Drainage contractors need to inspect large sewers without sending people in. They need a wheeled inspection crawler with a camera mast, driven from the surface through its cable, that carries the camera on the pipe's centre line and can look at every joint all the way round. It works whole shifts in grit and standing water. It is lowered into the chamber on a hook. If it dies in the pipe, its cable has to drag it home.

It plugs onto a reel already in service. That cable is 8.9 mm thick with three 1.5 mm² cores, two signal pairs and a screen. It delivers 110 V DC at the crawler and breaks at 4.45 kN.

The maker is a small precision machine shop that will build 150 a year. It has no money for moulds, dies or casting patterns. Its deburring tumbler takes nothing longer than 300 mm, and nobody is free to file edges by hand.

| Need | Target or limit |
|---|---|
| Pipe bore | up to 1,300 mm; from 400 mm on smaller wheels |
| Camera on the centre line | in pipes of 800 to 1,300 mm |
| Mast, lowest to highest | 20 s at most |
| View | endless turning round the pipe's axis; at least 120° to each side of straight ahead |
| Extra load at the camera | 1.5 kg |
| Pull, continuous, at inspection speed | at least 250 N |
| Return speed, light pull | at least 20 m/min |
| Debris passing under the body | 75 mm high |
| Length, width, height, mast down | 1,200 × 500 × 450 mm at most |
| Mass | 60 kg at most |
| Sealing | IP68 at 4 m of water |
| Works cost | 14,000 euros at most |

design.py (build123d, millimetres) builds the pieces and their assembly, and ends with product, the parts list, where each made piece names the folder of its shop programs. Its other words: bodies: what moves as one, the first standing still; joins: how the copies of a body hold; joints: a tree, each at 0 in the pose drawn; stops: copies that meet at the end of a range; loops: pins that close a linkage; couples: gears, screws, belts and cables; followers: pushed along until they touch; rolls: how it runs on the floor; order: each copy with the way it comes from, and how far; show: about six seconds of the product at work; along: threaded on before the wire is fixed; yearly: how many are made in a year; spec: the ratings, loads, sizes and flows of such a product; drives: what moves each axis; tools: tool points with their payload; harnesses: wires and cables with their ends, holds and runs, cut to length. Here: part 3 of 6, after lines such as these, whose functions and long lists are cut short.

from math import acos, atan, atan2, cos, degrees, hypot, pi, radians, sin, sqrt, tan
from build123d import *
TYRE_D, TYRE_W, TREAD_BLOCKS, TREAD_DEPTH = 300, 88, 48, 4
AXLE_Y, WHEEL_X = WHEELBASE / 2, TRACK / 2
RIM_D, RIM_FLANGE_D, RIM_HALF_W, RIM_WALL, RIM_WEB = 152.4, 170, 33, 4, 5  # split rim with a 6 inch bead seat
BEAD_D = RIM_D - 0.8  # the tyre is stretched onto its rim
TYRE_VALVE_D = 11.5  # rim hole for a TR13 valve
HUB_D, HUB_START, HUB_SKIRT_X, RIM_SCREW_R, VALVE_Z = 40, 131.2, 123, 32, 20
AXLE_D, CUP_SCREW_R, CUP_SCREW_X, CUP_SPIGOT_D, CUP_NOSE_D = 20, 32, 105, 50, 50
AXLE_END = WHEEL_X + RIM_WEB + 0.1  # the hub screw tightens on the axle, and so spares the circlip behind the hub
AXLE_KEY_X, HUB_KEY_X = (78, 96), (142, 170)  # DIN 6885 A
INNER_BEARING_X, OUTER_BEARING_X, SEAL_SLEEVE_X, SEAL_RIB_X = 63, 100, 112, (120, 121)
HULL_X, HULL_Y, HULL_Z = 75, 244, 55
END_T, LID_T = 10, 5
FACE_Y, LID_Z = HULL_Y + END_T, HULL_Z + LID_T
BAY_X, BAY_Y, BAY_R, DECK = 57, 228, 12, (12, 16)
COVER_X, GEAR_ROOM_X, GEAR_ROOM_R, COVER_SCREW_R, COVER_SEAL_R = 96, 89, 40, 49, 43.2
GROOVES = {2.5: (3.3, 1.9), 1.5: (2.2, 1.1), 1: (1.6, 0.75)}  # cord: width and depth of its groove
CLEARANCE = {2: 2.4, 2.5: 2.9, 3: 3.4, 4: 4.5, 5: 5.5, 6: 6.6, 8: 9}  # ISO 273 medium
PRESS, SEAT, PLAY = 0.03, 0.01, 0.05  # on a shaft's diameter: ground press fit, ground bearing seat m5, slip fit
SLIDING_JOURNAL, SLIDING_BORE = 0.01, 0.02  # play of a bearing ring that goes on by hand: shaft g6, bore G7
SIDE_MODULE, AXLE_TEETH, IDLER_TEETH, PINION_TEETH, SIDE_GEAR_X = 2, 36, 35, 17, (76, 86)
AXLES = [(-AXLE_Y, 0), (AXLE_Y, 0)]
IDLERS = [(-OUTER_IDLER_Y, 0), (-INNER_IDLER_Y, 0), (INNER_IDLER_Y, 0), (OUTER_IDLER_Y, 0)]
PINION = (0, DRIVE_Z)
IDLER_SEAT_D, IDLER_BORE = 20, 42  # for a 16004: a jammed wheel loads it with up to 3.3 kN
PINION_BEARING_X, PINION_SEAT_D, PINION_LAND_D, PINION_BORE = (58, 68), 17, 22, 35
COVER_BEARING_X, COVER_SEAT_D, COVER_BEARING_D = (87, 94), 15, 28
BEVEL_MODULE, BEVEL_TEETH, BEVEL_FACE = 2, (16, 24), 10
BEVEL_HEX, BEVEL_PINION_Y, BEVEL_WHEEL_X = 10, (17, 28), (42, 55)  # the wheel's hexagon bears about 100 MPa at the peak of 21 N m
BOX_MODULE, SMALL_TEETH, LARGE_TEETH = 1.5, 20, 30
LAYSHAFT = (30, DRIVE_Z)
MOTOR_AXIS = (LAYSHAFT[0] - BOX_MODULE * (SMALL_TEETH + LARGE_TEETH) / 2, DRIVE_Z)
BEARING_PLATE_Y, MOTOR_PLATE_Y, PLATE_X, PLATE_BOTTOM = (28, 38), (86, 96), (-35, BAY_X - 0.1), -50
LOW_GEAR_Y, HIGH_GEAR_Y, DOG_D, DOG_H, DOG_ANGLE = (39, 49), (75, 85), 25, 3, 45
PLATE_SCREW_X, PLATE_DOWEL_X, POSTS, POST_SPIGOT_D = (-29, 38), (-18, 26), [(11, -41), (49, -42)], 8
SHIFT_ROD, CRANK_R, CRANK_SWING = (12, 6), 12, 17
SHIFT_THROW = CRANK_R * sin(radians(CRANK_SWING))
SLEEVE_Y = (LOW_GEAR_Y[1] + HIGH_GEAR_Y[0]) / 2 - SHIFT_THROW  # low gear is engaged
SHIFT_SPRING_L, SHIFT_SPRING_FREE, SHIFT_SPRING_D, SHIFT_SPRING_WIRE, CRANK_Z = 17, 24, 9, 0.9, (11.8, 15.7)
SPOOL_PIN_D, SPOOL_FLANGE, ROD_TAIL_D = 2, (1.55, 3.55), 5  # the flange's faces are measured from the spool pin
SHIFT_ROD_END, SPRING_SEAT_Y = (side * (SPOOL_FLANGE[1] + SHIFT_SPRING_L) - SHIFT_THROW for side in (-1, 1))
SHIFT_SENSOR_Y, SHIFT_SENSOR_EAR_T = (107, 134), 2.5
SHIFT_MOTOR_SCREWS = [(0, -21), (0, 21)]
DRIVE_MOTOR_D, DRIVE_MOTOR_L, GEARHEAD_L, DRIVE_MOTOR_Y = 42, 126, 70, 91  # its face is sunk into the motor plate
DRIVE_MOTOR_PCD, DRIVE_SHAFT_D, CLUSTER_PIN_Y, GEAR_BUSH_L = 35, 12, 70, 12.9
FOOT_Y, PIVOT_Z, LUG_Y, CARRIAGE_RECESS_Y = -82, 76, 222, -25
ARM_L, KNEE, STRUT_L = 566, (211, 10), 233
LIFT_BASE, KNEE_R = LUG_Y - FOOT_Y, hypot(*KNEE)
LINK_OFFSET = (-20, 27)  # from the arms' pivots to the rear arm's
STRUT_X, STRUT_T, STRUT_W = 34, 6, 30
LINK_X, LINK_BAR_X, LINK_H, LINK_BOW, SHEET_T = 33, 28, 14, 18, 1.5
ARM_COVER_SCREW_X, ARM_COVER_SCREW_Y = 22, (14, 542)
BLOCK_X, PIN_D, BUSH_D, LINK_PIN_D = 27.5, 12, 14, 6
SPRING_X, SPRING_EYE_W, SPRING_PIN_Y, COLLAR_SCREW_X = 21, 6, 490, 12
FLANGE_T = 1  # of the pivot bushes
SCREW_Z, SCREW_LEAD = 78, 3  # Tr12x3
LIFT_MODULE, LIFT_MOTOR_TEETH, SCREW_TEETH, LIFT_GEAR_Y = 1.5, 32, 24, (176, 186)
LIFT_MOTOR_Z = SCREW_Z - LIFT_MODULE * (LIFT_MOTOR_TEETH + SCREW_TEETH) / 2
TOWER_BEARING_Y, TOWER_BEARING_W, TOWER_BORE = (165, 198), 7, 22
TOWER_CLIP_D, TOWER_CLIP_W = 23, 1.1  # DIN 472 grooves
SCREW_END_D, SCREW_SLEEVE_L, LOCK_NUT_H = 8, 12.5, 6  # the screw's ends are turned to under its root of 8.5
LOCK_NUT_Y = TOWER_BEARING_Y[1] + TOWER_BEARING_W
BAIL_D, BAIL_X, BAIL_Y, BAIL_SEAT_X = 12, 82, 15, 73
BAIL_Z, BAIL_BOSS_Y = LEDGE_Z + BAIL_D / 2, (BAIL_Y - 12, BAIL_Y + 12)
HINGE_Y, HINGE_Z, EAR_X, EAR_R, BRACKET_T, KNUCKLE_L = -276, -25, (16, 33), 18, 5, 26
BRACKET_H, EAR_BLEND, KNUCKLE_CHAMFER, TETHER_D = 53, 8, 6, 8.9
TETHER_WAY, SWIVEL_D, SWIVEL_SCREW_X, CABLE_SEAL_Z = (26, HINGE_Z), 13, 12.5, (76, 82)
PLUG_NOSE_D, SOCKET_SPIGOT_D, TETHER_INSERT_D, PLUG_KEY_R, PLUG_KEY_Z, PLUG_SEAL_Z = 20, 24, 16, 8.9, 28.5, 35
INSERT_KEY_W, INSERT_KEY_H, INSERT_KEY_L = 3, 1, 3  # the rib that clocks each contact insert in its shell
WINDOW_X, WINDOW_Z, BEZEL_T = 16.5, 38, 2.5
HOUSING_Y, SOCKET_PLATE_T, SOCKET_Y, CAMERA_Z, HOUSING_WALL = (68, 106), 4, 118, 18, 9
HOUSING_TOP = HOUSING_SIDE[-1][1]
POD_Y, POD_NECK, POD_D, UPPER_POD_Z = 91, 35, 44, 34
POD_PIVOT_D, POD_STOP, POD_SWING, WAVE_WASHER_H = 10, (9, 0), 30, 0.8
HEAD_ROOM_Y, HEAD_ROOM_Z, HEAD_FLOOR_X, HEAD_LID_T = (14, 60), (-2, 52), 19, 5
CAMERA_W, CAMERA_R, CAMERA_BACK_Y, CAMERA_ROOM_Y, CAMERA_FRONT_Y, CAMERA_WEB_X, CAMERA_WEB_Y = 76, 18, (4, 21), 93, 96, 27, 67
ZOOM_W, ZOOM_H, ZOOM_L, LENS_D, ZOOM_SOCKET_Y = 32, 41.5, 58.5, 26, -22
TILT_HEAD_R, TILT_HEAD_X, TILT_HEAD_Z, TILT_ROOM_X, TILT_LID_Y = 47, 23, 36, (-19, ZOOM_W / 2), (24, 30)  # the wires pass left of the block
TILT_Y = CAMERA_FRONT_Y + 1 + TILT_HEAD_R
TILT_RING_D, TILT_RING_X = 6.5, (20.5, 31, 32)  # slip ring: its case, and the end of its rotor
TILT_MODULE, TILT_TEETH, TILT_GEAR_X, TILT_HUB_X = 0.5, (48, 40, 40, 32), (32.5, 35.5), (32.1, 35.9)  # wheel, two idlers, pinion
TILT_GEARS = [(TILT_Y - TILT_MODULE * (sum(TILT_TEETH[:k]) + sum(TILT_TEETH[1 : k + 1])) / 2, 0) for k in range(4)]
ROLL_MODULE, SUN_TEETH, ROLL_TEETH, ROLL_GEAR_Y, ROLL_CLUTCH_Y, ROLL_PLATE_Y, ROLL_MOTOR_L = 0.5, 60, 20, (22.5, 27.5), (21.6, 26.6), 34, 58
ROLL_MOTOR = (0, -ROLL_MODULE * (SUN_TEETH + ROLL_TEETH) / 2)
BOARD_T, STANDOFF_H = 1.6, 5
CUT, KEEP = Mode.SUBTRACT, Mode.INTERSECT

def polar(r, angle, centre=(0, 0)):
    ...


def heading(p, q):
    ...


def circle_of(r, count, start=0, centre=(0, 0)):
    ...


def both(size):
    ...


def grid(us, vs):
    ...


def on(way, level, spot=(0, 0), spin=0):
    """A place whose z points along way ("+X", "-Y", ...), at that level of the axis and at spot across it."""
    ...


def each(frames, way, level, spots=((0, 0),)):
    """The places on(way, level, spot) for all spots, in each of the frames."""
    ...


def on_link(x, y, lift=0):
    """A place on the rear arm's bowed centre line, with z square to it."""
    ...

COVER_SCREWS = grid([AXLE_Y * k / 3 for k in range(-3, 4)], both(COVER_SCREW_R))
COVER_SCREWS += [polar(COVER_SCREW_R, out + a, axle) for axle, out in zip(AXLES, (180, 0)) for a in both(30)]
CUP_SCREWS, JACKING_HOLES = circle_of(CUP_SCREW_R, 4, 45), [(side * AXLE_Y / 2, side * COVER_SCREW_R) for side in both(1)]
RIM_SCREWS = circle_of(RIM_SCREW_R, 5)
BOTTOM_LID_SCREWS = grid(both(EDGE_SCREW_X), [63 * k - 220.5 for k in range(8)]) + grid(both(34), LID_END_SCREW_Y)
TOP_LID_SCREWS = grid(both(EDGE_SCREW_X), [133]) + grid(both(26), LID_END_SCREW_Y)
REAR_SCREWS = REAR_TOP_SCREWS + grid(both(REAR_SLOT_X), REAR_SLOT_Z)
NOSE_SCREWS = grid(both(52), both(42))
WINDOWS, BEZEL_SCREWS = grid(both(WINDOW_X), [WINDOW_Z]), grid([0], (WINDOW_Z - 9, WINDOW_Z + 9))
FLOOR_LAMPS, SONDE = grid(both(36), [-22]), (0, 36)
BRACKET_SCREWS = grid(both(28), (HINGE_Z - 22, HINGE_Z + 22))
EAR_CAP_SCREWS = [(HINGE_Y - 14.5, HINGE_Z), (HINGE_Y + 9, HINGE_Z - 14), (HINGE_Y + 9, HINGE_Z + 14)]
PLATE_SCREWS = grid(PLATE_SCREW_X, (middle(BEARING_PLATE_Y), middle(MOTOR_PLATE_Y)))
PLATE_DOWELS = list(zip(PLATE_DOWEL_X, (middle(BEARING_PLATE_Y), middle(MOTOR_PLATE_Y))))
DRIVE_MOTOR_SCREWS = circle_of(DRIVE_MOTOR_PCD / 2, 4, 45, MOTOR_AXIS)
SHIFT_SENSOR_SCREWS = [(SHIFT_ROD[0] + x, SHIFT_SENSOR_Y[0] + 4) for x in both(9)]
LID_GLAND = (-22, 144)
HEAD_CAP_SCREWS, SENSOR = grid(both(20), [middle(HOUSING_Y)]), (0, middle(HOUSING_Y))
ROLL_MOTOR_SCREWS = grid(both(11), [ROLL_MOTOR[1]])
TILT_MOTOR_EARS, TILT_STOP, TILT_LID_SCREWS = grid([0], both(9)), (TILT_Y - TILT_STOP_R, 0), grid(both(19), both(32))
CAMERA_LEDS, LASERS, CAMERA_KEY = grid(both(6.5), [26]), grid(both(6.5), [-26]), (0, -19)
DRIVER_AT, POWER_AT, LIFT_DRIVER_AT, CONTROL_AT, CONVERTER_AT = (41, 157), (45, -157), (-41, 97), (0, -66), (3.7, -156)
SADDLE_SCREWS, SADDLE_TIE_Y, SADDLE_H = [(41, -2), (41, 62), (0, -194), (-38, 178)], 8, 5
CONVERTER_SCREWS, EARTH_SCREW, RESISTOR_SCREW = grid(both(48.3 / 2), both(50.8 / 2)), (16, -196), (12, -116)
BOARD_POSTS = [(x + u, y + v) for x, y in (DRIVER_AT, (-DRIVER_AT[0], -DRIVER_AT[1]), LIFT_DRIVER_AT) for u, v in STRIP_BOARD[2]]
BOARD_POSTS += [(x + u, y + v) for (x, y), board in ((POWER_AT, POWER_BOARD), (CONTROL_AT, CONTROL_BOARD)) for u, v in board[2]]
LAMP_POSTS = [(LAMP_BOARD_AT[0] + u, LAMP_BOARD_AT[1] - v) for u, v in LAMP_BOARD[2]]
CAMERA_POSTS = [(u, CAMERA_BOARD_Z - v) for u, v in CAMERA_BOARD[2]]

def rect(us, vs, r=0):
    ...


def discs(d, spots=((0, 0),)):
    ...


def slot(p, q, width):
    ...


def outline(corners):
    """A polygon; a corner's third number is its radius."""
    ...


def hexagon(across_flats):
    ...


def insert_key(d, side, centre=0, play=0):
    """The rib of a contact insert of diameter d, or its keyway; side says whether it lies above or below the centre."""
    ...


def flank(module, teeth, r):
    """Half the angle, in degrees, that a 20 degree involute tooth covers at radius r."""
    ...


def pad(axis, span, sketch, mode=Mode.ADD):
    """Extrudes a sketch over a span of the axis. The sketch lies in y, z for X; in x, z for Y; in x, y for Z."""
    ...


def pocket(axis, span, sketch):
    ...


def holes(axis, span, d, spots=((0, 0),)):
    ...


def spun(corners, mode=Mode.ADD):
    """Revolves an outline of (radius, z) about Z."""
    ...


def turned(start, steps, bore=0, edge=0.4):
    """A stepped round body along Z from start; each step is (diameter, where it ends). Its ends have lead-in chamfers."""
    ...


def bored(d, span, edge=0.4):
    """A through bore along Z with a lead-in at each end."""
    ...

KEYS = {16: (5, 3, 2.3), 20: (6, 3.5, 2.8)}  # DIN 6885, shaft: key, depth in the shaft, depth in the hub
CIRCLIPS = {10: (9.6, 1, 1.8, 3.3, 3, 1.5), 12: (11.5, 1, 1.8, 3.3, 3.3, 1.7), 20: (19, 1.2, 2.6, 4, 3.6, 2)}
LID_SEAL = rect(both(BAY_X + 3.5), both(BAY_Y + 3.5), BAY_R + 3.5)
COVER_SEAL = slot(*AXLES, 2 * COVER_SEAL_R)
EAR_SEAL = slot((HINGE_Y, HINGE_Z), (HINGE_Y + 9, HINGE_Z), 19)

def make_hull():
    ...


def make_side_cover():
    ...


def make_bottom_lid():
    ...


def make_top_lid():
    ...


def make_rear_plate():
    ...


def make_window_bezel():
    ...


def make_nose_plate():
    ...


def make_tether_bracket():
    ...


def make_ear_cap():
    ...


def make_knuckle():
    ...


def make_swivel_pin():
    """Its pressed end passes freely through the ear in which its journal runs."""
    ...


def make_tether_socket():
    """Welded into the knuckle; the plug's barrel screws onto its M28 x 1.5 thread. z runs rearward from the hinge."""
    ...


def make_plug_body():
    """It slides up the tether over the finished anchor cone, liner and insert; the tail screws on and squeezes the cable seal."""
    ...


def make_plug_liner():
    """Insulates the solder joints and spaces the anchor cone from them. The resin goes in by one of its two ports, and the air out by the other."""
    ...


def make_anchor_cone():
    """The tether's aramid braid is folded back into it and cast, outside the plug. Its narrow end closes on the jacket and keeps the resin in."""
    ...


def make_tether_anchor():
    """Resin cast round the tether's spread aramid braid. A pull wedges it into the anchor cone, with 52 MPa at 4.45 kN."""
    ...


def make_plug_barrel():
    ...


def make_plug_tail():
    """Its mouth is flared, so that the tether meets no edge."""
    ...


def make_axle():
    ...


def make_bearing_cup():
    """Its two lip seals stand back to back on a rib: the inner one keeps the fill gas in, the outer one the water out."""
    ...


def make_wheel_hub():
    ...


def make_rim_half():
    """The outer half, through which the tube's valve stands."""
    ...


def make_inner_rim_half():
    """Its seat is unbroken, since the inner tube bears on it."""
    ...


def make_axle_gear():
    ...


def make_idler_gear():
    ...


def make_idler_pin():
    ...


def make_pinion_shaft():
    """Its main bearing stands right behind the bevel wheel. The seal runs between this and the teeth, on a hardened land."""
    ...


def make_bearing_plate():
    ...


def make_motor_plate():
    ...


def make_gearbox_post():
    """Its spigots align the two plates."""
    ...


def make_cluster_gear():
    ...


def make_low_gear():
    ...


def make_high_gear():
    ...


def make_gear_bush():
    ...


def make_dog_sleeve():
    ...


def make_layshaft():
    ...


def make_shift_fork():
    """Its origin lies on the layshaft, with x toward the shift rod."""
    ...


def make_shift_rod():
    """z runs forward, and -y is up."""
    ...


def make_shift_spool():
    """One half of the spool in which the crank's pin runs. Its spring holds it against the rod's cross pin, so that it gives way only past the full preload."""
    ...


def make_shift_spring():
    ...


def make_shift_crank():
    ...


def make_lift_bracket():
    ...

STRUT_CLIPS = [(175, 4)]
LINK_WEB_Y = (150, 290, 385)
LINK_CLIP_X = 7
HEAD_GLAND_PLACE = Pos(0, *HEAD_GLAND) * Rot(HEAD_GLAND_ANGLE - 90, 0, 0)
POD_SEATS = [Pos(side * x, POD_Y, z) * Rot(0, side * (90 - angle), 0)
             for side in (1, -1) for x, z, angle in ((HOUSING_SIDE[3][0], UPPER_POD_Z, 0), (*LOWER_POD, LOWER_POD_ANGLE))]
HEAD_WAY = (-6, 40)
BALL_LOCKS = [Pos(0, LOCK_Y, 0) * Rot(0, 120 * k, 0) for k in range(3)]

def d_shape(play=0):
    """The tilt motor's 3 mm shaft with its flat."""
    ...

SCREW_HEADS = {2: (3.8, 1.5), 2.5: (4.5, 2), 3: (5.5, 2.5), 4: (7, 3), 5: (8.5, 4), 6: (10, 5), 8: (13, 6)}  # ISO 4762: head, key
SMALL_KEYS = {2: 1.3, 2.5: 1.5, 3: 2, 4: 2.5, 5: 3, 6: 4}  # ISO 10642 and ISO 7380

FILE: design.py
def make_cap_screw(d, length):
    head, key = SCREW_HEADS[d]
    with BuildPart() as screw:
        turned(-length, [(d, 0), (head, d)], edge=0.1 * d)
        pocket("Z", (0.45 * d, d), hexagon(key))
    return screw.part


def make_countersunk_screw(d, length):
    with BuildPart() as screw:
        spun([(0, -length), (0.4 * d, -length), (d / 2, 0.1 * d - length), (d / 2, -0.62 * d), (1.12 * d, 0), (0, 0)])
        pocket("Z", (-0.44 * d, 0), hexagon(SMALL_KEYS[d]))
    return screw.part


def make_button_screw(d, length):
    with BuildPart() as screw:
        spun([(0, -length), (d / 2, -length), (d / 2, 0), (0.95 * d, 0), (0.85 * d, 0.4 * d, 0.4 * d), (0.4 * d, 0.55 * d), (0, 0.55 * d)])
        pocket("Z", (0.2 * d, d), hexagon(SMALL_KEYS[d]))
    return screw.part


def make_set_screw(d, length):
    with BuildPart() as screw:
        turned(-length, [(d, 0)], edge=0.1 * d)
        pocket("Z", (-0.4 * length, 0), hexagon(d / 2))
    return screw.part


SHOULDER_SCREWS = {8: (6, 11, 13, 5.5, 4)}  # shoulder: thread, its length, head, its height, key


def make_shoulder_screw(d, length):
    thread_d, threaded, head, height, key = SHOULDER_SCREWS[d]
    with BuildPart() as screw:
        turned(-threaded, [(thread_d, 0), (d - 0.02, length), (head, length + height)])
        pocket("Z", (length + 0.4 * height, length + height), hexagon(key))
    return screw.part


def make_ball_screw():
    """A set screw M6 with a 4 mm ball rolled into its tip; the origin is the ball's centre."""
    with BuildPart() as screw:
        turned(1, [(6, 8.8)], edge=0.6)
        Sphere(2)
        pocket("Z", (5.8, 8.8), hexagon(3))
    return screw.part


def make_washer_screw():
    with BuildPart() as screw:
        add(make_button_screw(3, 5).moved(Pos(0, 0, 0.4)))
        pad("Z", (0, 0.4), discs(6))
    return screw.part


def make_lock_nut():
    with BuildPart() as nut:
        pad("Z", (0, LOCK_NUT_H), hexagon(13))
        holes("Z", (0, LOCK_NUT_H), SCREW_END_D)
    return nut.part


def make_ring(bore, outside, width):
    """A washer, a spacer, a plain bush or one ring of a bearing."""
    with BuildPart() as ring:
        turned(0, [(outside, width)], bore=bore, edge=0)
    return ring.part


def make_tolerance_ring(d, span):
    """A slit ring of corrugated strip, by the room that it fills in its groove. The hub squeezes its waves."""
    with BuildPart() as ring:
        turned(span[0], [(d + PLAY, span[1])], bore=d - 1, edge=0)
        pocket("Z", span, rect(both(0.5), (0, d)))
    return ring.part


def make_inner_ring(bore, outside, width):
    """Hardened and ground, for a seal's lips to run on."""
    with BuildPart() as ring:
        turned(0, [(outside, width)], edge=0.7)
        bored(bore, (0, width), 0.2)
    return ring.part


def make_pin(d, length):
    with BuildPart() as pin:
        turned(0, [(d, length)], edge=min(0.1 * d, 0.4))
    return pin.part


def make_slotted_pin(d, length):
    """ISO 8752, as it sits in its hole, from z = 0 down."""
    wall = d / 5
    with BuildPart() as pin:
        with Locations((0, 0, -length / 2)):
            Cylinder(d / 2, length)
            chamfer(pin.edges().filter_by(GeomType.CIRCLE), 0.15 * (d + 1), wall / 2)
            Cylinder(d / 2 - wall, length, mode=CUT)
        with Locations((0, -d / 2, -length / 2)):
            Box(0.12 * d, d, length, mode=CUT)
    return pin.part


def make_pull_dowel(d, length):
    with BuildPart() as pin:
        turned(-length, [(d, 0)])
        holes("Z", (-6, 0), 3)
    return pin.part


def make_wave_washer(bore, outside, sheet):
    """Three waves, at their working height."""
    wave = (WAVE_WASHER_H - sheet) / 2
    rims = [Edge.make_spline([(*polar(d / 2, a), wave * (1 + cos(radians(3 * a)))) for a in range(0, 360, 10)], periodic=True) for d in (bore, outside)]
    with BuildPart() as washer:
        extrude(Face.make_surface_from_curves(*rims), sheet, dir=(0, 0, 1))
    return washer.part


def make_flanged_bush():
    with BuildPart() as bush:
        turned(-6, [(BUSH_D, 0), (20, FLANGE_T)], bore=PIN_D, edge=0)
    return bush.part


def make_key(d, length):
    """As it lies in a shaft of diameter d along Z, from z = 0."""
    width, depth, _ = KEYS[d]
    with BuildPart() as key:
        pad("X", (d / 2 - depth, d / 2 - depth + width), slot((0, width / 2), (0, length - width / 2), width))
    return key.part


def make_circlip(d):
    groove, thickness, width, lug, gap, hole = CIRCLIPS[d]
    inner, across = groove / 2, gap / 2 + hole
    with BuildPart() as clip:
        with BuildSketch() as flat:
            with Locations((0, 0.2 * width)):
                Circle(inner + 0.8 * width)
            with Locations(*grid(both(across), [-0.6 * inner])):
                Rectangle(2 * hole, inner + lug, align=(Align.CENTER, Align.MAX))
            Circle(inner + lug, mode=KEEP)
            Circle(inner, mode=CUT)
            Rectangle(gap, inner + 2 * lug, align=(Align.CENTER, Align.MAX), mode=CUT)
            fillet(flat.vertices(), 0.15 * width)
            with Locations(*grid(both(across), [-sqrt((inner + lug - hole) ** 2 - across**2)])):
                Circle(hole / 2, mode=CUT)
        extrude(amount=thickness)
    return clip.part


def make_bore_circlip():
    """DIN 472, 22 x 1, as it sits in its groove."""
    outer, width, lug, gap, hole = TOWER_CLIP_D / 2, 2.5, 4.2, 5.1, 2
    reach, across = outer - lug + hole, gap / 2 + hole
    eyes = grid(both(across), [-sqrt(reach**2 - across**2)])
    with BuildPart() as clip:
        with BuildSketch():
            Circle(outer)
            add(discs(2 * outer - 1.6 * width, [(0, -0.2 * width)]), mode=CUT)
            add(discs(2.1 * hole, eyes))
            Circle(outer, mode=KEEP)
            add(rect(both(gap / 2), (-outer, 0)), mode=CUT)
            add(discs(hole, eyes), mode=CUT)
        extrude(amount=1)
    return clip.part


def make_o_ring(bore, cord):
    with BuildPart() as ring:
        Torus((bore + cord) / 2, cord / 2)
    return ring.part


def make_cord_seal(line, cord):
    """An O-ring in its groove, whose mouth is at z = 0. It has its free section: floor and lid squeeze it by a quarter."""
    path = line.faces()[0].outer_wire().moved(Pos(0, 0, -GROOVES[cord][1] / 2))
    with BuildPart() as ring:
        with BuildSketch(Plane(path @ 0, (0, 0, 1), path % 0)):
            Circle(cord / 2)
        sweep(path=path)
    return ring.part


def make_double_seal(d, outside):
    """Two sprung lips back to back: it holds pressure from either side."""
    r, rim = d / 2, outside / 2
    half = [(rim, 0), (rim - 1.4, 0), (rim - 1.4, 2.9), (r + 2.2, 2.9), (r + 2.2, 0.3), (r + 1.2, 0.3), (r, 1.5)]
    with BuildPart() as seal:
        spun([*half, (r + 1, 3.5), *[(a, 7 - z) for a, z in reversed(half)]])
    return seal.part


def make_lip_seal(d, outside):
    """It holds pressure from its open side, +z."""
    r, rim = d / 2, outside / 2
    with BuildPart() as seal:
        spun([(r + 1.5, 0), (rim, 0), (rim, 7), (rim - 1.4, 7), (rim - 1.4, 2), (r + 2.2, 2), (r + 2.2, 6.6), (r + 1.6, 6.6), (r, 5), (r + 1.4, 2)])
    return seal.part


def make_wiper(d, outside):
    """Its lip lies at z = 0.5, and keeps grit from what is behind it."""
    r, rim = d / 2, outside / 2
    with BuildPart() as wiper:
        spun([(r + 0.6, 3), (rim, 3), (rim, 0), (rim - 0.8, 0), (rim - 0.8, 2), (r + 1, 2), (r + 0.5, 0.3), (r, 0.5), (r + 0.4, 2)])
    return wiper.part


def make_standoff():
    with BuildPart() as post:
        pad("Z", (0, STANDOFF_H), hexagon(5.5))
        pad("Z", (-4, 0), discs(3))
        holes("Z", (1.2, STANDOFF_H), 3)
    return post.part


def tread_blocks(plan, section):
    """One block on each side of the crown; they point opposite ways."""
    with BuildPart() as blocks:
        for side in both(1):
            pad("X", (0, TYRE_D), outline([(side * y, side * z) for y, z in plan]))
        pad("Y", both(12), outline(section), KEEP)
    return blocks.part


def make_tyre():
    r, wall, base = TYRE_D / 2, TYRE_W / 2, TYRE_D / 2 - TREAD_DEPTH
    chevron = [(-9, 1.6), (5, 1.6), (10, 9.5), (5, 17.4), (-9, 17.4), (-4.5, 9.5)]
    lug = [(-9, 20.6), (5.5, 20.6), (9, 32), (6, 38), (-3.5, 38)]
    tread = [(r - 22, 39), (r - 15, 39), (r - 4, 27, 26), (r, 6, 50)]
    carcass = [(BEAD_D / 2, RIM_HALF_W), (RIM_FLANGE_D / 2, RIM_HALF_W), (104, wall, 40), (r - 24, wall - 1, 12), (base - 4.5, 28), (base - 1.5, 19), (base, 0.8)]
    air = [(79, 26, 4), (110, 42, 14), (136, 22, 12)]
    tread, carcass, air = (half + [(a, -z, *radius) for a, z, *radius in reversed(half)] for half in ([(r - 10, 22), *tread], carcass, air))
    with BuildPart() as tyre:
        spun(carcass)
        spun(air, CUT)
        holes("X", (BEAD_D / 2 - 1, 82), 3, [(0, VALVE_Z)])
        for shape, stagger in ((chevron, 0), (lug, 180 / TREAD_BLOCKS)):
            blocks = tread_blocks(shape, tread)
            with PolarLocations(0, TREAD_BLOCKS, start_angle=stagger):
                add(blocks, clean=False)
    return tyre.part


def make_tyre_valve():
    with BuildPart() as valve:
        turned(0, [(TYRE_VALVE_D, 20), (7.7, 25), (9.5, 35)])
    return valve.part

def make_bevel_gear(teeth, mate, span, hub):
    """A straight bevel gear with its apex at the origin; span is from its front face to the back of its hub."""
    cone, distance = degrees(atan2(teeth, mate)), BEVEL_MODULE * hypot(teeth, mate) / 2
    virtual = teeth / cos(radians(cone))

    def on_cone(height, share=1):
        return tuple(share * v for v in polar(height, -cone, polar(distance, 90 - cone)))

    def section(z):
        heights = [BEVEL_MODULE * h for h in (-1.25, -0.5, 0, 0.5, 1)]
        side = [(z * tan(radians(cone) + atan(h / distance)), 0.97 * flank(BEVEL_MODULE, virtual, BEVEL_MODULE * virtual / 2 + h) * virtual / teeth) for h in heights]
        tooth = [(r, -a) for r, a in side] + side[::-1]
        return outline([polar(r, a + 360 * k / teeth) for k in range(teeth) for r, a in tooth]).moved(Pos(0, 0, z)).face()

    toe, root, tip = 1 - BEVEL_FACE / distance, -1.2 * BEVEL_MODULE, 1.1 * BEVEL_MODULE
    with BuildPart() as gear:
        loft([section(5), section(distance)], ruled=True)
        spun([on_cone(tip, toe), on_cone(tip), on_cone(root - 1), on_cone(root - 1, toe)], KEEP)
        heel = on_cone(root - 2)
        spun([(0, span[0]), (on_cone(root - 1, toe)[0] - 1, span[0]), on_cone(root - 0.5, toe + 0.01), on_cone(root - 0.5, 0.99), heel, (hub / 2, heel[1]),
              (hub / 2, span[1] - 1), (8.4, span[1] - 1), (8.4, span[1]), (0, span[1])])
        pocket("Z", span, hexagon(BEVEL_HEX))
    return gear.part


def make_gearmotor(d, length, gearhead, boss, pcd, thread):
    """A planetary gearmotor with its face at z = 0 and its sensor cap at the back."""
    with BuildPart() as motor:
        turned(-length, [(d - 4, 10 - length), (d - 1, -gearhead), (d, 0), (boss - PLAY, 2)])
        holes("Z", (-8, 0), thread, circle_of(pcd / 2, 4, 45))
        holes("Z", (-12, 2), 12.1)
    return motor.part


def make_gearmotor_shaft(d, length, pin, pin_at):
    with BuildPart() as shaft:
        turned(-11.9, [(12, 2), (d - 0.02, length)])
        holes("Y", both(d), pin, [(0, pin_at)])
    return shaft.part


def make_shift_motor():
    with BuildPart() as motor:
        pad("Z", (0, 24), rect((-24, 18), both(17), 4))
        pad("Z", (0, 2), slot(*SHIFT_MOTOR_SCREWS, 8))
        pad("X", (-52, -24), discs(22, [(0, 12)]))
        holes("Z", (0, 2), CLEARANCE[3], SHIFT_MOTOR_SCREWS)
        holes("Z", (0, 15), 6.05)
    return motor.part


def make_shift_motor_shaft():
    with BuildPart() as shaft:
        turned(0, [(5.98, DECK[1] + 14.9)])
        pocket("Y", (2.5, 4), rect(both(3), (0, 8)))
    return shaft.part


def make_shift_sensor():
    """It hangs under the deck, in line with the shift rod."""
    x, ears = SHIFT_ROD[0], (DECK[0] - SHIFT_SENSOR_EAR_T, DECK[0])
    with BuildPart() as sensor:
        pad("Y", SHIFT_SENSOR_Y, rect((x - 4, x + 4), (DECK[0] - 12.5, DECK[0]), 0.5))
        pad("Z", ears, slot(*SHIFT_SENSOR_SCREWS, 7))
        holes("Z", ears, CLEARANCE[3], SHIFT_SENSOR_SCREWS)
        holes("Y", (SHIFT_SENSOR_Y[0], SHIFT_SENSOR_Y[1] - 2), 3.05, [SHIFT_ROD])
    return sensor.part


def make_lead_screw():
    """Its journal slides through the bearings, whose inner rings the lock nut clamps. Under the seal's sleeve it leaves a gap for the compound that seals the two."""
    with BuildPart() as screw:
        turned(-FACE_Y - 0.3, [(SCREW_END_D - PLAY, 0.5 - HULL_Y), (12, TOWER_BEARING_Y[0] - SCREW_SLEEVE_L), (SCREW_END_D - PLAY, TOWER_BEARING_Y[0]),
                               (SCREW_END_D - SLIDING_JOURNAL, LOCK_NUT_Y + LOCK_NUT_H + 1)])
        holes("Z", (-FACE_Y - 0.3, 12 - FACE_Y), 5)
        holes("Y", both(6), 3, [(0, LIFT_GEAR_Y[1] + 4)])
    return screw.part


def make_lead_nut():
    with BuildPart() as nut:
        turned(-23, [(20 - PLAY, 0)], edge=0)
        pad("Z", (0, 6), rect(both(21), both(12), 5))
        holes("Z", (-23, 6), 12.05)
        holes("Z", (0, 6), CLEARANCE[4], grid(both(16), [0]))
    return nut.part


def make_gas_spring_tube():
    with BuildPart() as tube:
        turned(18, [(13, 164)], edge=1.5)
        pad("X", both(SPRING_EYE_W / 2), slot((0, 0), (0, 16), 12.5))
        holes("Z", (24, 164), 6.1)
        holes("X", both(SPRING_EYE_W / 2), 8.1)
    return tube.part


def make_gas_spring_rod():
    with BuildPart() as rod:
        turned(8, [(6, 200)])
        pad("X", both(SPRING_EYE_W / 2), discs(18))
        pad("X", both(SPRING_EYE_W / 2), rect(both(4.5), (0, 16)))
        holes("X", both(SPRING_EYE_W / 2), PIN_D + 0.05)
    return rod.part


def make_fill_valve(height):
    with BuildPart() as valve:
        turned(-6, [(8, 0), (14, height)], edge=1)
    return valve.part


def make_gland():
    with BuildPart() as gland:
        turned(-5, [(8, 0), (9.5, 12)], edge=0.6)
        pad("Z", (0, 3), hexagon(10))
        holes("Z", (-5, 12), 4.6)
    return gland.part


def make_cable_clip():
    """A P-clip: its screw stands at the origin, and the cable runs along y."""
    with BuildPart() as clip:
        pad("Y", both(4), discs(6.6, [(-LINK_CLIP_X, 3.3)]))
        pad("Z", (0, 2), rect((-LINK_CLIP_X, 4), both(4)))
        holes("Y", both(4), 4.6, [(-LINK_CLIP_X, 3.3)])
        holes("Z", (0, 2), CLEARANCE[3])
    return clip.part


def make_tie_saddle():
    """Its screw stands at the origin, and the bundle runs along y."""
    with BuildPart() as saddle:
        pad("Z", (0, 2), rect(both(4), (-4, SADDLE_TIE_Y), 1))
        pad("Z", (0, SADDLE_H), rect(both(4), (SADDLE_TIE_Y - 4, SADDLE_TIE_Y + 4)))
        pocket("X", both(4), rect((SADDLE_TIE_Y - 2, SADDLE_TIE_Y + 2), (1.2, SADDLE_H - 1.5)))
        holes("Z", (0, 2), CLEARANCE[3])
    return saddle.part


def make_round_unit(start, steps):
    """A lamp, sensor or camera, by its outside."""
    with BuildPart() as unit:
        turned(start, steps)
    return unit.part


CONTACTS, EARTH_CONTACT = [*circle_of(4, 6, 90)[:5], (0, 0)], polar(4, 30)  # the earth pin is thicker, and leads


def make_socket_insert(d):
    with BuildPart() as insert:
        turned(-8, [(d - PLAY, 0)])
        pad("Z", (-INSERT_KEY_L, 0), insert_key(d, 1, play=0.03))
        holes("Z", (-4, 0), 1.1, CONTACTS)
        holes("Z", (-4, 0), 2.2, [EARTH_CONTACT])
    return insert.part


def make_pin_insert(d):
    with BuildPart() as insert:
        turned(0.5, [(d - PLAY, 8.5)])
        pad("Z", (0.5, 0.5 + INSERT_KEY_L), insert_key(d, 1, play=0.03))
        pad("Z", (-3, 0.5), discs(1, CONTACTS))
        pad("Z", (-3.5, 0.5), discs(2, [EARTH_CONTACT]))
    return insert.part


def make_led_module():
    with BuildPart() as module:
        turned(0, [(34.9, 14)])
        spun([(0, 4), (3, 4), (16, 14), (0, 14)], CUT)
    return module.part


def make_converter():
    """A standard half brick."""
    with BuildPart() as brick:
        pad("Z", (0, 12.7), rect(both(57.9 / 2), both(61 / 2), 2))
        for x, y in CONVERTER_SCREWS:
            pocket("Z", (2, 12.7), rect((0.85 * x, 2 * x), (0.85 * y, 2 * y), 3))
        holes("Z", (0, 2), CLEARANCE[3], CONVERTER_SCREWS)
    return brick.part


def make_brake_resistor():
    """A TO-247 case; its screw stands at the origin."""
    with BuildPart() as resistor:
        pad("Z", (0, 5), rect((-6, 15), both(8), 0.5))
        holes("Z", (0, 5), 3.6)
    return resistor.part


def make_slip_ring_rotor():
    with BuildPart() as rotor:
        turned(1, [(7, 14), (5, 19)], edge=0)
    return rotor.part


def make_slip_ring():
    with BuildPart() as ring:
        turned(0, [(12.45, 16)])
        holes("Z", (0.95, 14.05), 7.05)
        holes("Z", (14, 16), 5.05)
    return ring.part


def make_tilt_slip_ring():
    start, end, _ = TILT_RING_X
    with BuildPart() as ring:
        turned(start, [(TILT_RING_D, end)], edge=0.3)
        holes("Z", (start + 0.95, end - 0.95), 4.05)
        holes("Z", (end - 1, end), 3.05)
    return ring.part


def make_tilt_slip_ring_rotor():
    start, end, tip = TILT_RING_X
    with BuildPart() as rotor:
        turned(start + 1, [(4, end - 1), (3, tip)], edge=0)
    return rotor.part


def make_roll_motor():
    ears = [(x, 0) for x, _ in ROLL_MOTOR_SCREWS]
    with BuildPart() as motor:
        turned(-1.5, [(12.95, 0), (13, 25), (12.9, ROLL_MOTOR_L)])  # gearhead, then motor with encoder
        pad("Z", (0, 1.5), slot(*ears, 6))
        holes("Z", (0, 1.5), CLEARANCE[2], ears)
        holes("Z", (-1.5, 5), 3.08)
    return motor.part


def make_tilt_motor():
    """Its face is at z = 0, and its shaft points to -z."""
    with BuildPart() as motor:
        pad("Z", (0, 11.5), rect((-12, 8), both(6), 1))  # gearbox
        pad("X", (-27, -12), rect(both(6), (0.75, 10.75), 3))  # N20 motor
        pad("X", (-35, -27), rect(both(6), (0.25, 11.25), 1))  # encoder
        pad("Z", (0, 3), slot(*TILT_MOTOR_EARS, 5))
        pad("Z", (-1.5, 0), discs(6 - PLAY))
        holes("Z", (0, 3), 2, TILT_MOTOR_EARS)
        holes("Z", (-1.5, 8), 3.05)
    return motor.part


def make_tilt_motor_shaft():
    with BuildPart() as shaft:
        pad("Z", (-8.5, 0), d_shape(0.03))
        pad("Z", (0, 7.9), discs(2.97))
    return shaft.part


def make_zoom_block():
    front, top = TILT_LID_Y[0], ZOOM_H / 2
    with BuildPart() as block:
        pad("Y", (front - ZOOM_L, front), rect(both(ZOOM_W / 2), both(top), 1))
        pad("Y", (front, front + 2), discs(LENS_D - 2 * PLAY))
        holes("Y", (front, front + 2), LENS_D - 4)  # lens
        pad("X", (0, 4), rect((ZOOM_SOCKET_Y - 4, ZOOM_SOCKET_Y + 4), (top, top + 3.6)))  # JST SH socket
        pocket("X", (0, 2.6), rect((ZOOM_SOCKET_Y - 3.55, ZOOM_SOCKET_Y + 3.55), (top + 0.35, top + 3.25)))
    return block.part


# ---------------------------------------------------------------- places


def meshed(phase, teeth, mate, toward):
    """The turn of a gear of mate teeth that meshes with one turned by phase, and lies from it in the direction toward."""
    return toward + 180 + (toward - phase) * teeth / mate + 180 / mate


def pair(frames, level, spots=((0, 0),)):
    """Places that look outward, right and then left."""
    return each(frames, "+X", level, spots) + each(frames, "-X", -level, spots)


def along(places, *levels):
    return [place * Pos(0, 0, z) for place in places for z in levels]


def point(frame, x=0, y=0, z=0):
    return [round(v, 3) for v in (frame * Pos(x, y, z)).position]


def way(frame, x=0, y=0, z=0):
    return [round(v, 5) for v in (frame * Pos(x, y, z)).position - frame.position]


OVER = Rot(180, 0, 0)
HULL = Pos(0, AXLE_Y, TYRE_D / 2)
SIDES = [HULL, HULL * Rot(0, 0, 180)]
HINGE = HULL * Pos(0, HINGE_Y, HINGE_Z)
PLUG = HINGE * on("-Y", 0)

SPINS = {PINION: 0}
for train in ([PINION, IDLERS[1], IDLERS[0], AXLES[0]], [PINION, IDLERS[2], IDLERS[3], AXLES[1]]):
    counts = (PINION_TEETH, IDLER_TEETH, IDLER_TEETH, AXLE_TEETH)
    for n in range(3):
        SPINS[train[n + 1]] = meshed(SPINS[train[n]], counts[n], counts[n + 1], heading(train[n], train[n + 1]))
WHEELS = [side * on("+X", 0, spot, SPINS[spot]) for side in SIDES for spot in AXLES]
IDLER_GEARS = [side * on("+X", 0, spot, SPINS[spot]) for side in SIDES for spot in IDLERS]
CUPS, PINIONS = each(SIDES, "+X", 0, AXLES), each(SIDES, "+X", 0, [PINION])

LAYSHAFT_SPIN = 180 / BEVEL_TEETH[0]
LOW_SPIN = LAYSHAFT_SPIN + 60 - DOG_ANGLE  # the dogs bear on each other
CLUSTER_SPIN = meshed(LOW_SPIN, LARGE_TEETH, SMALL_TEETH, 180) % (360 / SMALL_TEETH) + 360 / SMALL_TEETH
HIGH_SPIN = LAYSHAFT_SPIN + (meshed(CLUSTER_SPIN, LARGE_TEETH, SMALL_TEETH, 0) - LAYSHAFT_SPIN + 9) % (360 / SMALL_TEETH) - 9
LAYSHAFTS = [side * on("+Y", 0, LAYSHAFT, LAYSHAFT_SPIN) for side in SIDES]
CLUSTERS = [side * on("+Y", 0, MOTOR_AXIS, CLUSTER_SPIN) for side in SIDES]
FORKS = [side * on("+Y", SLEEVE_Y, LAYSHAFT, -heading(LAYSHAFT, SHIFT_ROD)) for side in SIDES]
FORK_PINS = [side * on("+Y", SLEEVE_Y, SHIFT_ROD, -heading(LAYSHAFT, SHIFT_ROD)) * on("+Y", 5) for side in SIDES]
CRANK, RODS = HULL * Rot(0, 0, -CRANK_SWING), each(SIDES, "+Y", 0, [SHIFT_ROD])
SPOOLS = [place * turn for place in along(RODS, -SHIFT_THROW) for turn in (OVER, Pos())]

SCREW = HULL * on("+Y", 0, (0, SCREW_Z))
LIFT_SHAFT = HULL * on("+Y", 0, (0, LIFT_MOTOR_Z), meshed(0, SCREW_TEETH, LIFT_MOTOR_TEETH, 90))
KNEE_ANGLE = degrees(acos((KNEE_R**2 + LIFT_BASE**2 - STRUT_L**2) / (2 * KNEE_R * LIFT_BASE)))
ARM_ANGLE = KNEE_ANGLE - heading((0, 0), KNEE)
FOOT = HULL * Pos(0, FOOT_Y, PIVOT_Z)
ARM = FOOT * Rot(ARM_ANGLE, 0, 0)
LINK = FOOT * Pos(0, *LINK_OFFSET) * Rot(ARM_ANGLE, 0, 0)
STRUT = HULL * Pos(0, LUG_Y, PIVOT_Z) * Rot(heading((LIFT_BASE, 0), polar(KNEE_R, KNEE_ANGLE)), 0, 0)
KNEE_PIN = FOOT * Pos(0, *polar(KNEE_R, KNEE_ANGLE))
SPRING_PIN = Pos((LINK * on_link(0, SPRING_PIN_Y)).position)
SPRING_TURN = Rot(heading(point(KNEE_PIN)[1:], point(SPRING_PIN)[1:]) - 90, 0, 0)
COLLAR = SPRING_PIN * on("+X", 0, spin=ARM_ANGLE + 150)
NUT = FOOT * on("+Y", 48, (0, SCREW_Z - PIVOT_Z))
ARM_COVER_SCREWS = [LINK * on_link(x, y, LINK_H / 2 + SHEET_T) for x, y in grid(both(ARM_COVER_SCREW_X), ARM_COVER_SCREW_Y)]
CLIPS = [STRUT * on("+X", -STRUT_X, spot, -90) for spot in STRUT_CLIPS] + [LINK * on_link(LINK_CLIP_X, y, -LINK_H / 2) * OVER for y in LINK_WEB_Y[1:]]
BAIL = HULL * Pos(0, BAIL_Y, BAIL_Z)

HEAD = FOOT * Pos(0, *polar(ARM_L, ARM_ANGLE))
GLANDS = [HULL * on("+Z", LID_Z, LID_GLAND), HEAD * HEAD_GLAND_PLACE]
PODS = [HEAD * seat for seat in POD_SEATS]
BEAMS = each(PODS, "+Y", 0, [(0, POD_NECK)])
CAMERA = HEAD * Pos(0, SOCKET_Y, CAMERA_Z)
ROLL = CAMERA * on("+Y", 0)
ROLL_SHAFT = CAMERA * on("+Y", 0, ROLL_MOTOR, meshed(0, SUN_TEETH, ROLL_TEETH, 90))
TILT = CAMERA * Pos(0, TILT_Y, 0)
TILT_SPINS = [0]
for teeth, mate in zip(TILT_TEETH, TILT_TEETH[1:]):
    TILT_SPINS.append(meshed(TILT_SPINS[-1], teeth, mate, 180))
TILT_TRAIN = [CAMERA * on("+X", 0, spot, spin) for spot, spin in zip(TILT_GEARS, TILT_SPINS)]
TILT_MOTOR, LEAD_TRUNNION = CAMERA * on("-X", CAMERA_WEB_X, TILT_GEARS[-1]), TILT * on("-X", 0)
PORTS = each([TILT], "+Y", TILT_LID_Y[1] - 2, CAMERA_LEDS + LASERS)
LOCKS = [CAMERA * lock for lock in BALL_LOCKS]
INSERTS = [PLUG * Pos(0, 0, 16.5) * OVER, ROLL * Pos(0, 0, -20.5)]  # the live side of each has the sockets

BOARD_Z = DECK[1] + STANDOFF_H
SADDLES = [HULL * on("+Z", DECK[1], spot, spin) for spot, spin in zip(SADDLE_SCREWS, (0, 0, 180, 0))]
EARTH = HULL * on("+Z", DECK[1], EARTH_SCREW)
RESISTOR = HULL * on("+Z", DECK[1], RESISTOR_SCREW, 180)
STANDOFFS = each([HULL], "+Z", DECK[1], BOARD_POSTS) + each([HEAD], "-X", HEAD_FLOOR_X, LAMP_POSTS) + each([CAMERA], "+Y", ROLL_PLATE_Y, CAMERA_POSTS)

if __name__ == "__main__":

    def put(piece, places):
        return [place * piece for place in places]

    assembly = Compound(children=[
        HULL * make_hull(),  # Hull-1
        *put(make_side_cover(), SIDES),  # Side cover
        *put(make_cord_seal(COVER_SEAL, 2.5), each(SIDES, "-X", HULL_X)),  # Side cover seal
        *put(make_cap_screw(5, 20), each(SIDES, "+X", COVER_X - 8.5, COVER_SCREWS)),  # Side cover screw
        HULL * make_top_lid(),  # Top lid-1
        HULL * make_bottom_lid(),  # Bottom lid-1
        *put(make_cord_seal(LID_SEAL, 2.5), [HULL * on("+Z", HULL_Z), HULL * on("-Z", -HULL_Z)]),  # Lid seal
        *put(make_countersunk_screw(4, 12), each([HULL], "+Z", LID_Z, TOP_LID_SCREWS) + each([HULL], "-Z", -LID_Z, BOTTOM_LID_SCREWS)),  # Lid screw
        HULL * make_rear_plate(),  # Rear plate-1
        HULL * make_nose_plate(),  # Nose plate-1
        *put(make_cap_screw(5, 12), each([HULL], "-Y", 6 - FACE_Y, REAR_SCREWS) + each([HULL], "+Y", FACE_Y - 6, NOSE_SCREWS)),  # End plate screw
        *put(make_o_ring(20, 1.5), each([HULL], "+Y", -0.55 - HULL_Y, [*WINDOWS, TETHER_WAY]) + each([HULL], "+Y", HULL_Y + 0.55, [*FLOOR_LAMPS, SONDE])
             + each([HULL], "+Y", 6.55 - FACE_Y, WINDOWS) + each([HEAD], "+Y", HOUSING_Y[0] - 0.55, [HEAD_WAY])),  # Port O-ring
        *put(make_pin(22.9, 3), each([HULL], "+Y", 3 - FACE_Y, WINDOWS)),  # Window
        HULL * make_window_bezel(),  # Window bezel-1
        *put(make_button_screw(2.5, 8), each([HULL], "-Y", 3 - BEZEL_T - FACE_Y, BEZEL_SCREWS)),  # Bezel screw
        HULL * on("+Y", 7 - FACE_Y, WINDOWS[0]) * make_round_unit(0, [(10, 0.8), (15.95, 20)]),  # Rear camera-1
        HULL * on("+Y", 7 - FACE_Y, WINDOWS[1]) * make_round_unit(0, [(15.95, 16)]),  # Rear lamp-1
        *put(make_round_unit(-END_T, [(16, 0), (28, 10), (22, 11)]), each([HULL], "+Y", FACE_Y, FLOOR_LAMPS)),  # Floor lamp
        HULL * on("+Y", FACE_Y, SONDE) * make_round_unit(-END_T, [(16, 0), (30, 30)]),  # Locating transmitter-1
        *put(make_o_ring(16, 1.5), each([HULL], "+Y", FACE_Y - 0.55, [*FLOOR_LAMPS, SONDE]) + [HEAD * on("+Z", HOUSING_TOP + 0.55, SENSOR)]),  # Flange O-ring

        HULL * make_tether_bracket(),  # Tether bracket-1
        *put(make_cap_screw(4, 25), each([HULL], "-Y", -FACE_Y - BRACKET_T, BRACKET_SCREWS)),  # Bracket screw
        HULL * on("+Y", 0.55 - FACE_Y, TETHER_WAY) * make_o_ring(8, 1.5),  # Bracket O-ring-1
        HULL * make_ear_cap(),  # Ear cap-1
        HULL * on("+X", EAR_X[1]) * make_cord_seal(EAR_SEAL, 1),  # Ear cap seal-1
        *put(make_countersunk_screw(2, 5), each([HULL], "+X", EAR_X[1] + 2, EAR_CAP_SCREWS)),  # Ear cap screw
        HINGE * make_knuckle(),  # Knuckle-1
        *put(make_swivel_pin(), pair([HINGE], 0)),  # Swivel pin
        *put(make_o_ring(11.2, 1), pair([HINGE], 19.05)),  # Swivel O-ring
        *put(make_set_screw(3, 10), each([HINGE], "-Z", -16, grid(both(SWIVEL_SCREW_X), [0]))),  # Swivel screw
        PLUG * make_tether_socket(),  # Tether socket-1
        PLUG * on("+Y", PLUG_KEY_R, (0, PLUG_KEY_Z)) * make_pin(3, 4),  # Socket key-1
        INSERTS[0] * make_pin_insert(TETHER_INSERT_D),  # Knuckle insert-1
        INSERTS[0] * make_socket_insert(TETHER_INSERT_D),  # Plug insert-1
        PLUG * make_plug_body(),  # Plug body-1
        PLUG * make_plug_liner(),  # Plug liner-1
        PLUG * make_anchor_cone(),  # Anchor cone-1
        PLUG * make_tether_anchor(),  # Tether anchor-1
        PLUG * Pos(0, 0, PLUG_SEAL_Z) * make_o_ring(17.5, 1.5),  # Plug O-ring-1
        PLUG * Rot(0, 0, -40) * make_plug_barrel(),  # Plug barrel-1
        PLUG * Pos(0, 0, CABLE_SEAL_Z[0] - 0.5) * make_ring(TETHER_D, 13, 7),  # Cable seal-1
        PLUG * make_plug_tail(),  # Plug tail-1

        *put(make_axle(), WHEELS),  # Axle
        *put(make_ring(20, 27, 12), along(WHEELS, INNER_BEARING_X, OUTER_BEARING_X)),  # Axle bearing inner
        *put(make_ring(27.2, 42, 12), along(CUPS, INNER_BEARING_X, OUTER_BEARING_X)),  # Axle bearing outer
        *put(make_bearing_cup(), CUPS),  # Bearing cup
        *put(make_o_ring(76, 1.5), along(CUPS, COVER_X - 0.55)),  # Cup O-ring
        *put(make_ring(5.7, 10, 1), each(CUPS, "+Z", CUP_SCREW_X, CUP_SCREWS)),  # Cup washer
        *put(make_cap_screw(5, 16), each(CUPS, "+Z", CUP_SCREW_X + 1, CUP_SCREWS)),  # Cup screw
        *put(make_lip_seal(25, 35), [cup * on(way, x) for cup in CUPS for way, x in zip(("-Z", "+Z"), SEAL_RIB_X)]),  # Axle seal
        *put(make_inner_ring(AXLE_D, 25, 17), along(WHEELS, SEAL_SLEEVE_X)),  # Seal sleeve
        *put(make_axle_gear(), WHEELS),  # Axle gear
        *put(make_key(AXLE_D, AXLE_KEY_X[1] - AXLE_KEY_X[0]), along(WHEELS, AXLE_KEY_X[0])),  # Axle key
        *put(make_key(AXLE_D, HUB_KEY_X[1] - HUB_KEY_X[0]), along(WHEELS, HUB_KEY_X[0])),  # Hub key
        *put(make_circlip(AXLE_D), along(WHEELS, HUB_START - 1.2)),  # Hub circlip
        *put(make_wheel_hub(), WHEELS),  # Wheel hub
        *put(make_inner_rim_half(), [wheel * OVER for wheel in along(WHEELS, WHEEL_X)]),  # Inner rim half
        *put(make_rim_half(), along(WHEELS, WHEEL_X)),  # Rim half
        *put(make_tyre(), along(WHEELS, WHEEL_X)),  # Tyre
        *put(make_tyre_valve(), each(WHEELS, "-X", BEAD_D / 2, [(0, WHEEL_X + VALVE_Z)])),  # Tyre valve
        *put(make_cap_screw(6, 20), each(WHEELS, "+Z", WHEEL_X + RIM_WEB, RIM_SCREWS)),  # Rim screw
        *put(make_ring(9, 28, 3), along(WHEELS, AXLE_END)),  # Hub washer
        *put(make_cap_screw(8, 20), along(WHEELS, AXLE_END + 3)),  # Hub screw
        *put(make_idler_pin(), IDLER_GEARS),  # Idler pin
        *put(make_idler_gear(), IDLER_GEARS),  # Idler gear
        *put(make_ring(IDLER_SEAT_D, 27, 8), along(IDLER_GEARS, SIDE_GEAR_X[1] - 8)),  # Idler bearing inner
        *put(make_ring(27.2, IDLER_BORE, 8), along(IDLER_GEARS, SIDE_GEAR_X[1] - 8)),  # Idler bearing outer
        *put(make_circlip(IDLER_SEAT_D), along(IDLER_GEARS, SIDE_GEAR_X[1] + 0.1)),  # Idler circlip
        *put(make_pinion_shaft(), PINIONS),  # Pinion shaft
        *put(make_ring(PINION_SEAT_D, 22.8, 10), along(PINIONS, PINION_BEARING_X[0])),  # Pinion bearing inner
        *put(make_ring(23, PINION_BORE, 10), along(PINIONS, PINION_BEARING_X[0])),  # Pinion bearing outer
        *put(make_ring(COVER_SEAT_D, 19.2, 7), along(PINIONS, COVER_BEARING_X[0])),  # Cover bearing inner
        *put(make_ring(19.4, COVER_BEARING_D, 7), along(PINIONS, COVER_BEARING_X[0])),  # Cover bearing outer
        *put(make_lip_seal(PINION_LAND_D, PINION_BORE), along(PINIONS, PINION_BEARING_X[1])),  # Pinion seal
        *put(make_bevel_gear(*BEVEL_TEETH[::-1], [x - LAYSHAFT[0] for x in BEVEL_WHEEL_X], 28), along(PINIONS, LAYSHAFT[0])),  # Bevel wheel
        *put(make_bevel_gear(*BEVEL_TEETH, BEVEL_PINION_Y, 22), LAYSHAFTS),  # Bevel pinion
        *put(make_circlip(BEVEL_HEX), along(PINIONS, BEVEL_WHEEL_X[0] - 1) + along(LAYSHAFTS, BEVEL_PINION_Y[0] - 1)),  # Bevel circlip
        *put(make_circlip(12), along(LAYSHAFTS, MOTOR_PLATE_Y[1] + 0.1)),  # Shaft circlip

        *put(make_bearing_plate(), SIDES),  # Bearing plate
        *put(make_motor_plate(), SIDES),  # Motor plate
        *put(make_gearbox_post(), each(SIDES, "+Y", 0, POSTS)),  # Gearbox post
        *put(make_countersunk_screw(5, 12), each(SIDES, "+Y", MOTOR_PLATE_Y[1], POSTS) + each(SIDES, "-Y", BEARING_PLATE_Y[0], POSTS)),  # Post screw

        *put(make_countersunk_screw(5, 12), each(SIDES, "+Z", DECK[1], PLATE_SCREWS)),  # Gearbox screw
        *put(make_pull_dowel(5, 12), each(SIDES, "+Z", DECK[1], PLATE_DOWELS)),  # Gearbox dowel
        *put(make_gearmotor(DRIVE_MOTOR_D, DRIVE_MOTOR_L, GEARHEAD_L, 22, DRIVE_MOTOR_PCD, 4), each(SIDES, "-Y", DRIVE_MOTOR_Y, [MOTOR_AXIS])),  # Drive motor
        *put(make_gearmotor_shaft(DRIVE_SHAFT_D, 29.5, 4, DRIVE_MOTOR_Y - CLUSTER_PIN_Y), [place * OVER for place in along(CLUSTERS, DRIVE_MOTOR_Y)]),  # Drive motor shaft
        *put(make_countersunk_screw(4, 12), each(SIDES, "-Y", MOTOR_PLATE_Y[0], DRIVE_MOTOR_SCREWS)),  # Drive motor screw
        *put(make_cluster_gear(), CLUSTERS),  # Cluster gear
        *put(make_slotted_pin(4, 18), each(CLUSTERS, "+Y", 9, [(0, CLUSTER_PIN_Y)])),  # Cluster pin
        *put(make_ring(8, 12.5, 7), along(CLUSTERS, BEARING_PLATE_Y[0])),  # Cluster bearing inner
        *put(make_ring(12.7, 22, 7), along(CLUSTERS, BEARING_PLATE_Y[0])),  # Cluster bearing outer
        *put(make_layshaft(), LAYSHAFTS),  # Layshaft
        *put(make_ring(12, 17.1, 8), along(LAYSHAFTS, BEARING_PLATE_Y[0], MOTOR_PLATE_Y[1] - 8)),  # Layshaft bearing inner
        *put(make_ring(17.3, 28, 8), along(LAYSHAFTS, BEARING_PLATE_Y[0], MOTOR_PLATE_Y[1] - 8)),  # Layshaft bearing outer
        *put(make_low_gear(), [side * on("+Y", LOW_GEAR_Y[1], LAYSHAFT, LOW_SPIN) for side in SIDES]),  # Low gear
        *put(make_high_gear(), [side * on("+Y", HIGH_GEAR_Y[0], LAYSHAFT, HIGH_SPIN) * OVER for side in SIDES]),  # High gear
        *put(make_gear_bush(), along(LAYSHAFTS, LOW_GEAR_Y[1] - GEAR_BUSH_L, HIGH_GEAR_Y[0])),  # Gear bush
        *put(make_dog_sleeve(), along(LAYSHAFTS, SLEEVE_Y)),  # Dog sleeve
        *put(make_key(16, 16), along(LAYSHAFTS, SLEEVE_Y + SHIFT_THROW - 8)),  # Sleeve key
        *put(make_shift_fork(), FORKS),  # Shift fork
        *put(make_shift_rod(), RODS),  # Shift rod
        *put(make_slotted_pin(SPOOL_PIN_D, 10), each(RODS, "+X", 5, [(0, -SHIFT_THROW)])),  # Spool pin
        *put(make_shift_spool(), SPOOLS),  # Shift spool
        *put(make_shift_spring(), along(SPOOLS, SPOOL_FLANGE[1])),  # Shift spring
        *put(make_ring(5.3, 10, 1), along(RODS, SPRING_SEAT_Y)),  # Rod washer
        *put(make_ring(3.2, 9, 0.8), each(RODS, "-Z", SHIFT_ROD_END)),  # Spool washer
        *put(make_button_screw(3, 6), each(RODS, "-Z", SHIFT_ROD_END - 0.8)),  # Spool screw
        *put(make_shift_sensor(), SIDES),  # Shift sensor
        *put(make_pin(3, 24), along(RODS, MOTOR_PLATE_Y[1])),  # Shift sensor plunger
        *put(make_cap_screw(3, 6), each(SIDES, "-Z", DECK[0] - SHIFT_SENSOR_EAR_T, SHIFT_SENSOR_SCREWS)),  # Shift sensor screw
        *put(make_slotted_pin(2, 10), FORK_PINS),  # Fork pin
        CRANK * make_shift_crank(),  # Shift crank-1
        *put(make_pin(3, 6), each([CRANK], "-Z", CRANK_Z[1], circle_of(CRANK_R, 2))),  # Crank pin
        CRANK * on("+Y", 6.5, (0, 4)) * make_set_screw(4, 4),  # Crank screw-1
        HULL * Pos(0, 0, DECK[1]) * make_shift_motor(),  # Shift motor-1
        CRANK * make_shift_motor_shaft(),  # Shift motor shaft-1
        HULL * on("+Z", DECK[1], CONVERTER_AT) * make_converter(),  # Converter-1
        RESISTOR * make_brake_resistor(),  # Brake resistor-1
        RESISTOR * Pos(0, 0, 5) * make_cap_screw(3, 10),  # Resistor screw-1
        *put(make_tie_saddle(), SADDLES),  # Tie saddle
        *put(make_cap_screw(3, 6), each([HULL], "+Z", DECK[1] + 2, SHIFT_MOTOR_SCREWS + SADDLE_SCREWS)
             + each([HULL * Pos(*CONVERTER_AT)], "+Z", DECK[1] + 2, CONVERTER_SCREWS)),  # Deck screw
        EARTH * Pos(0, 0, 0.8) * make_ring(4.1, 7.6, 0.9),  # Earth washer-1
        EARTH * Pos(0, 0, 1.7) * make_cap_screw(4, 6),  # Earth screw-1

        HULL * make_lift_bracket(),  # Lift bracket-1
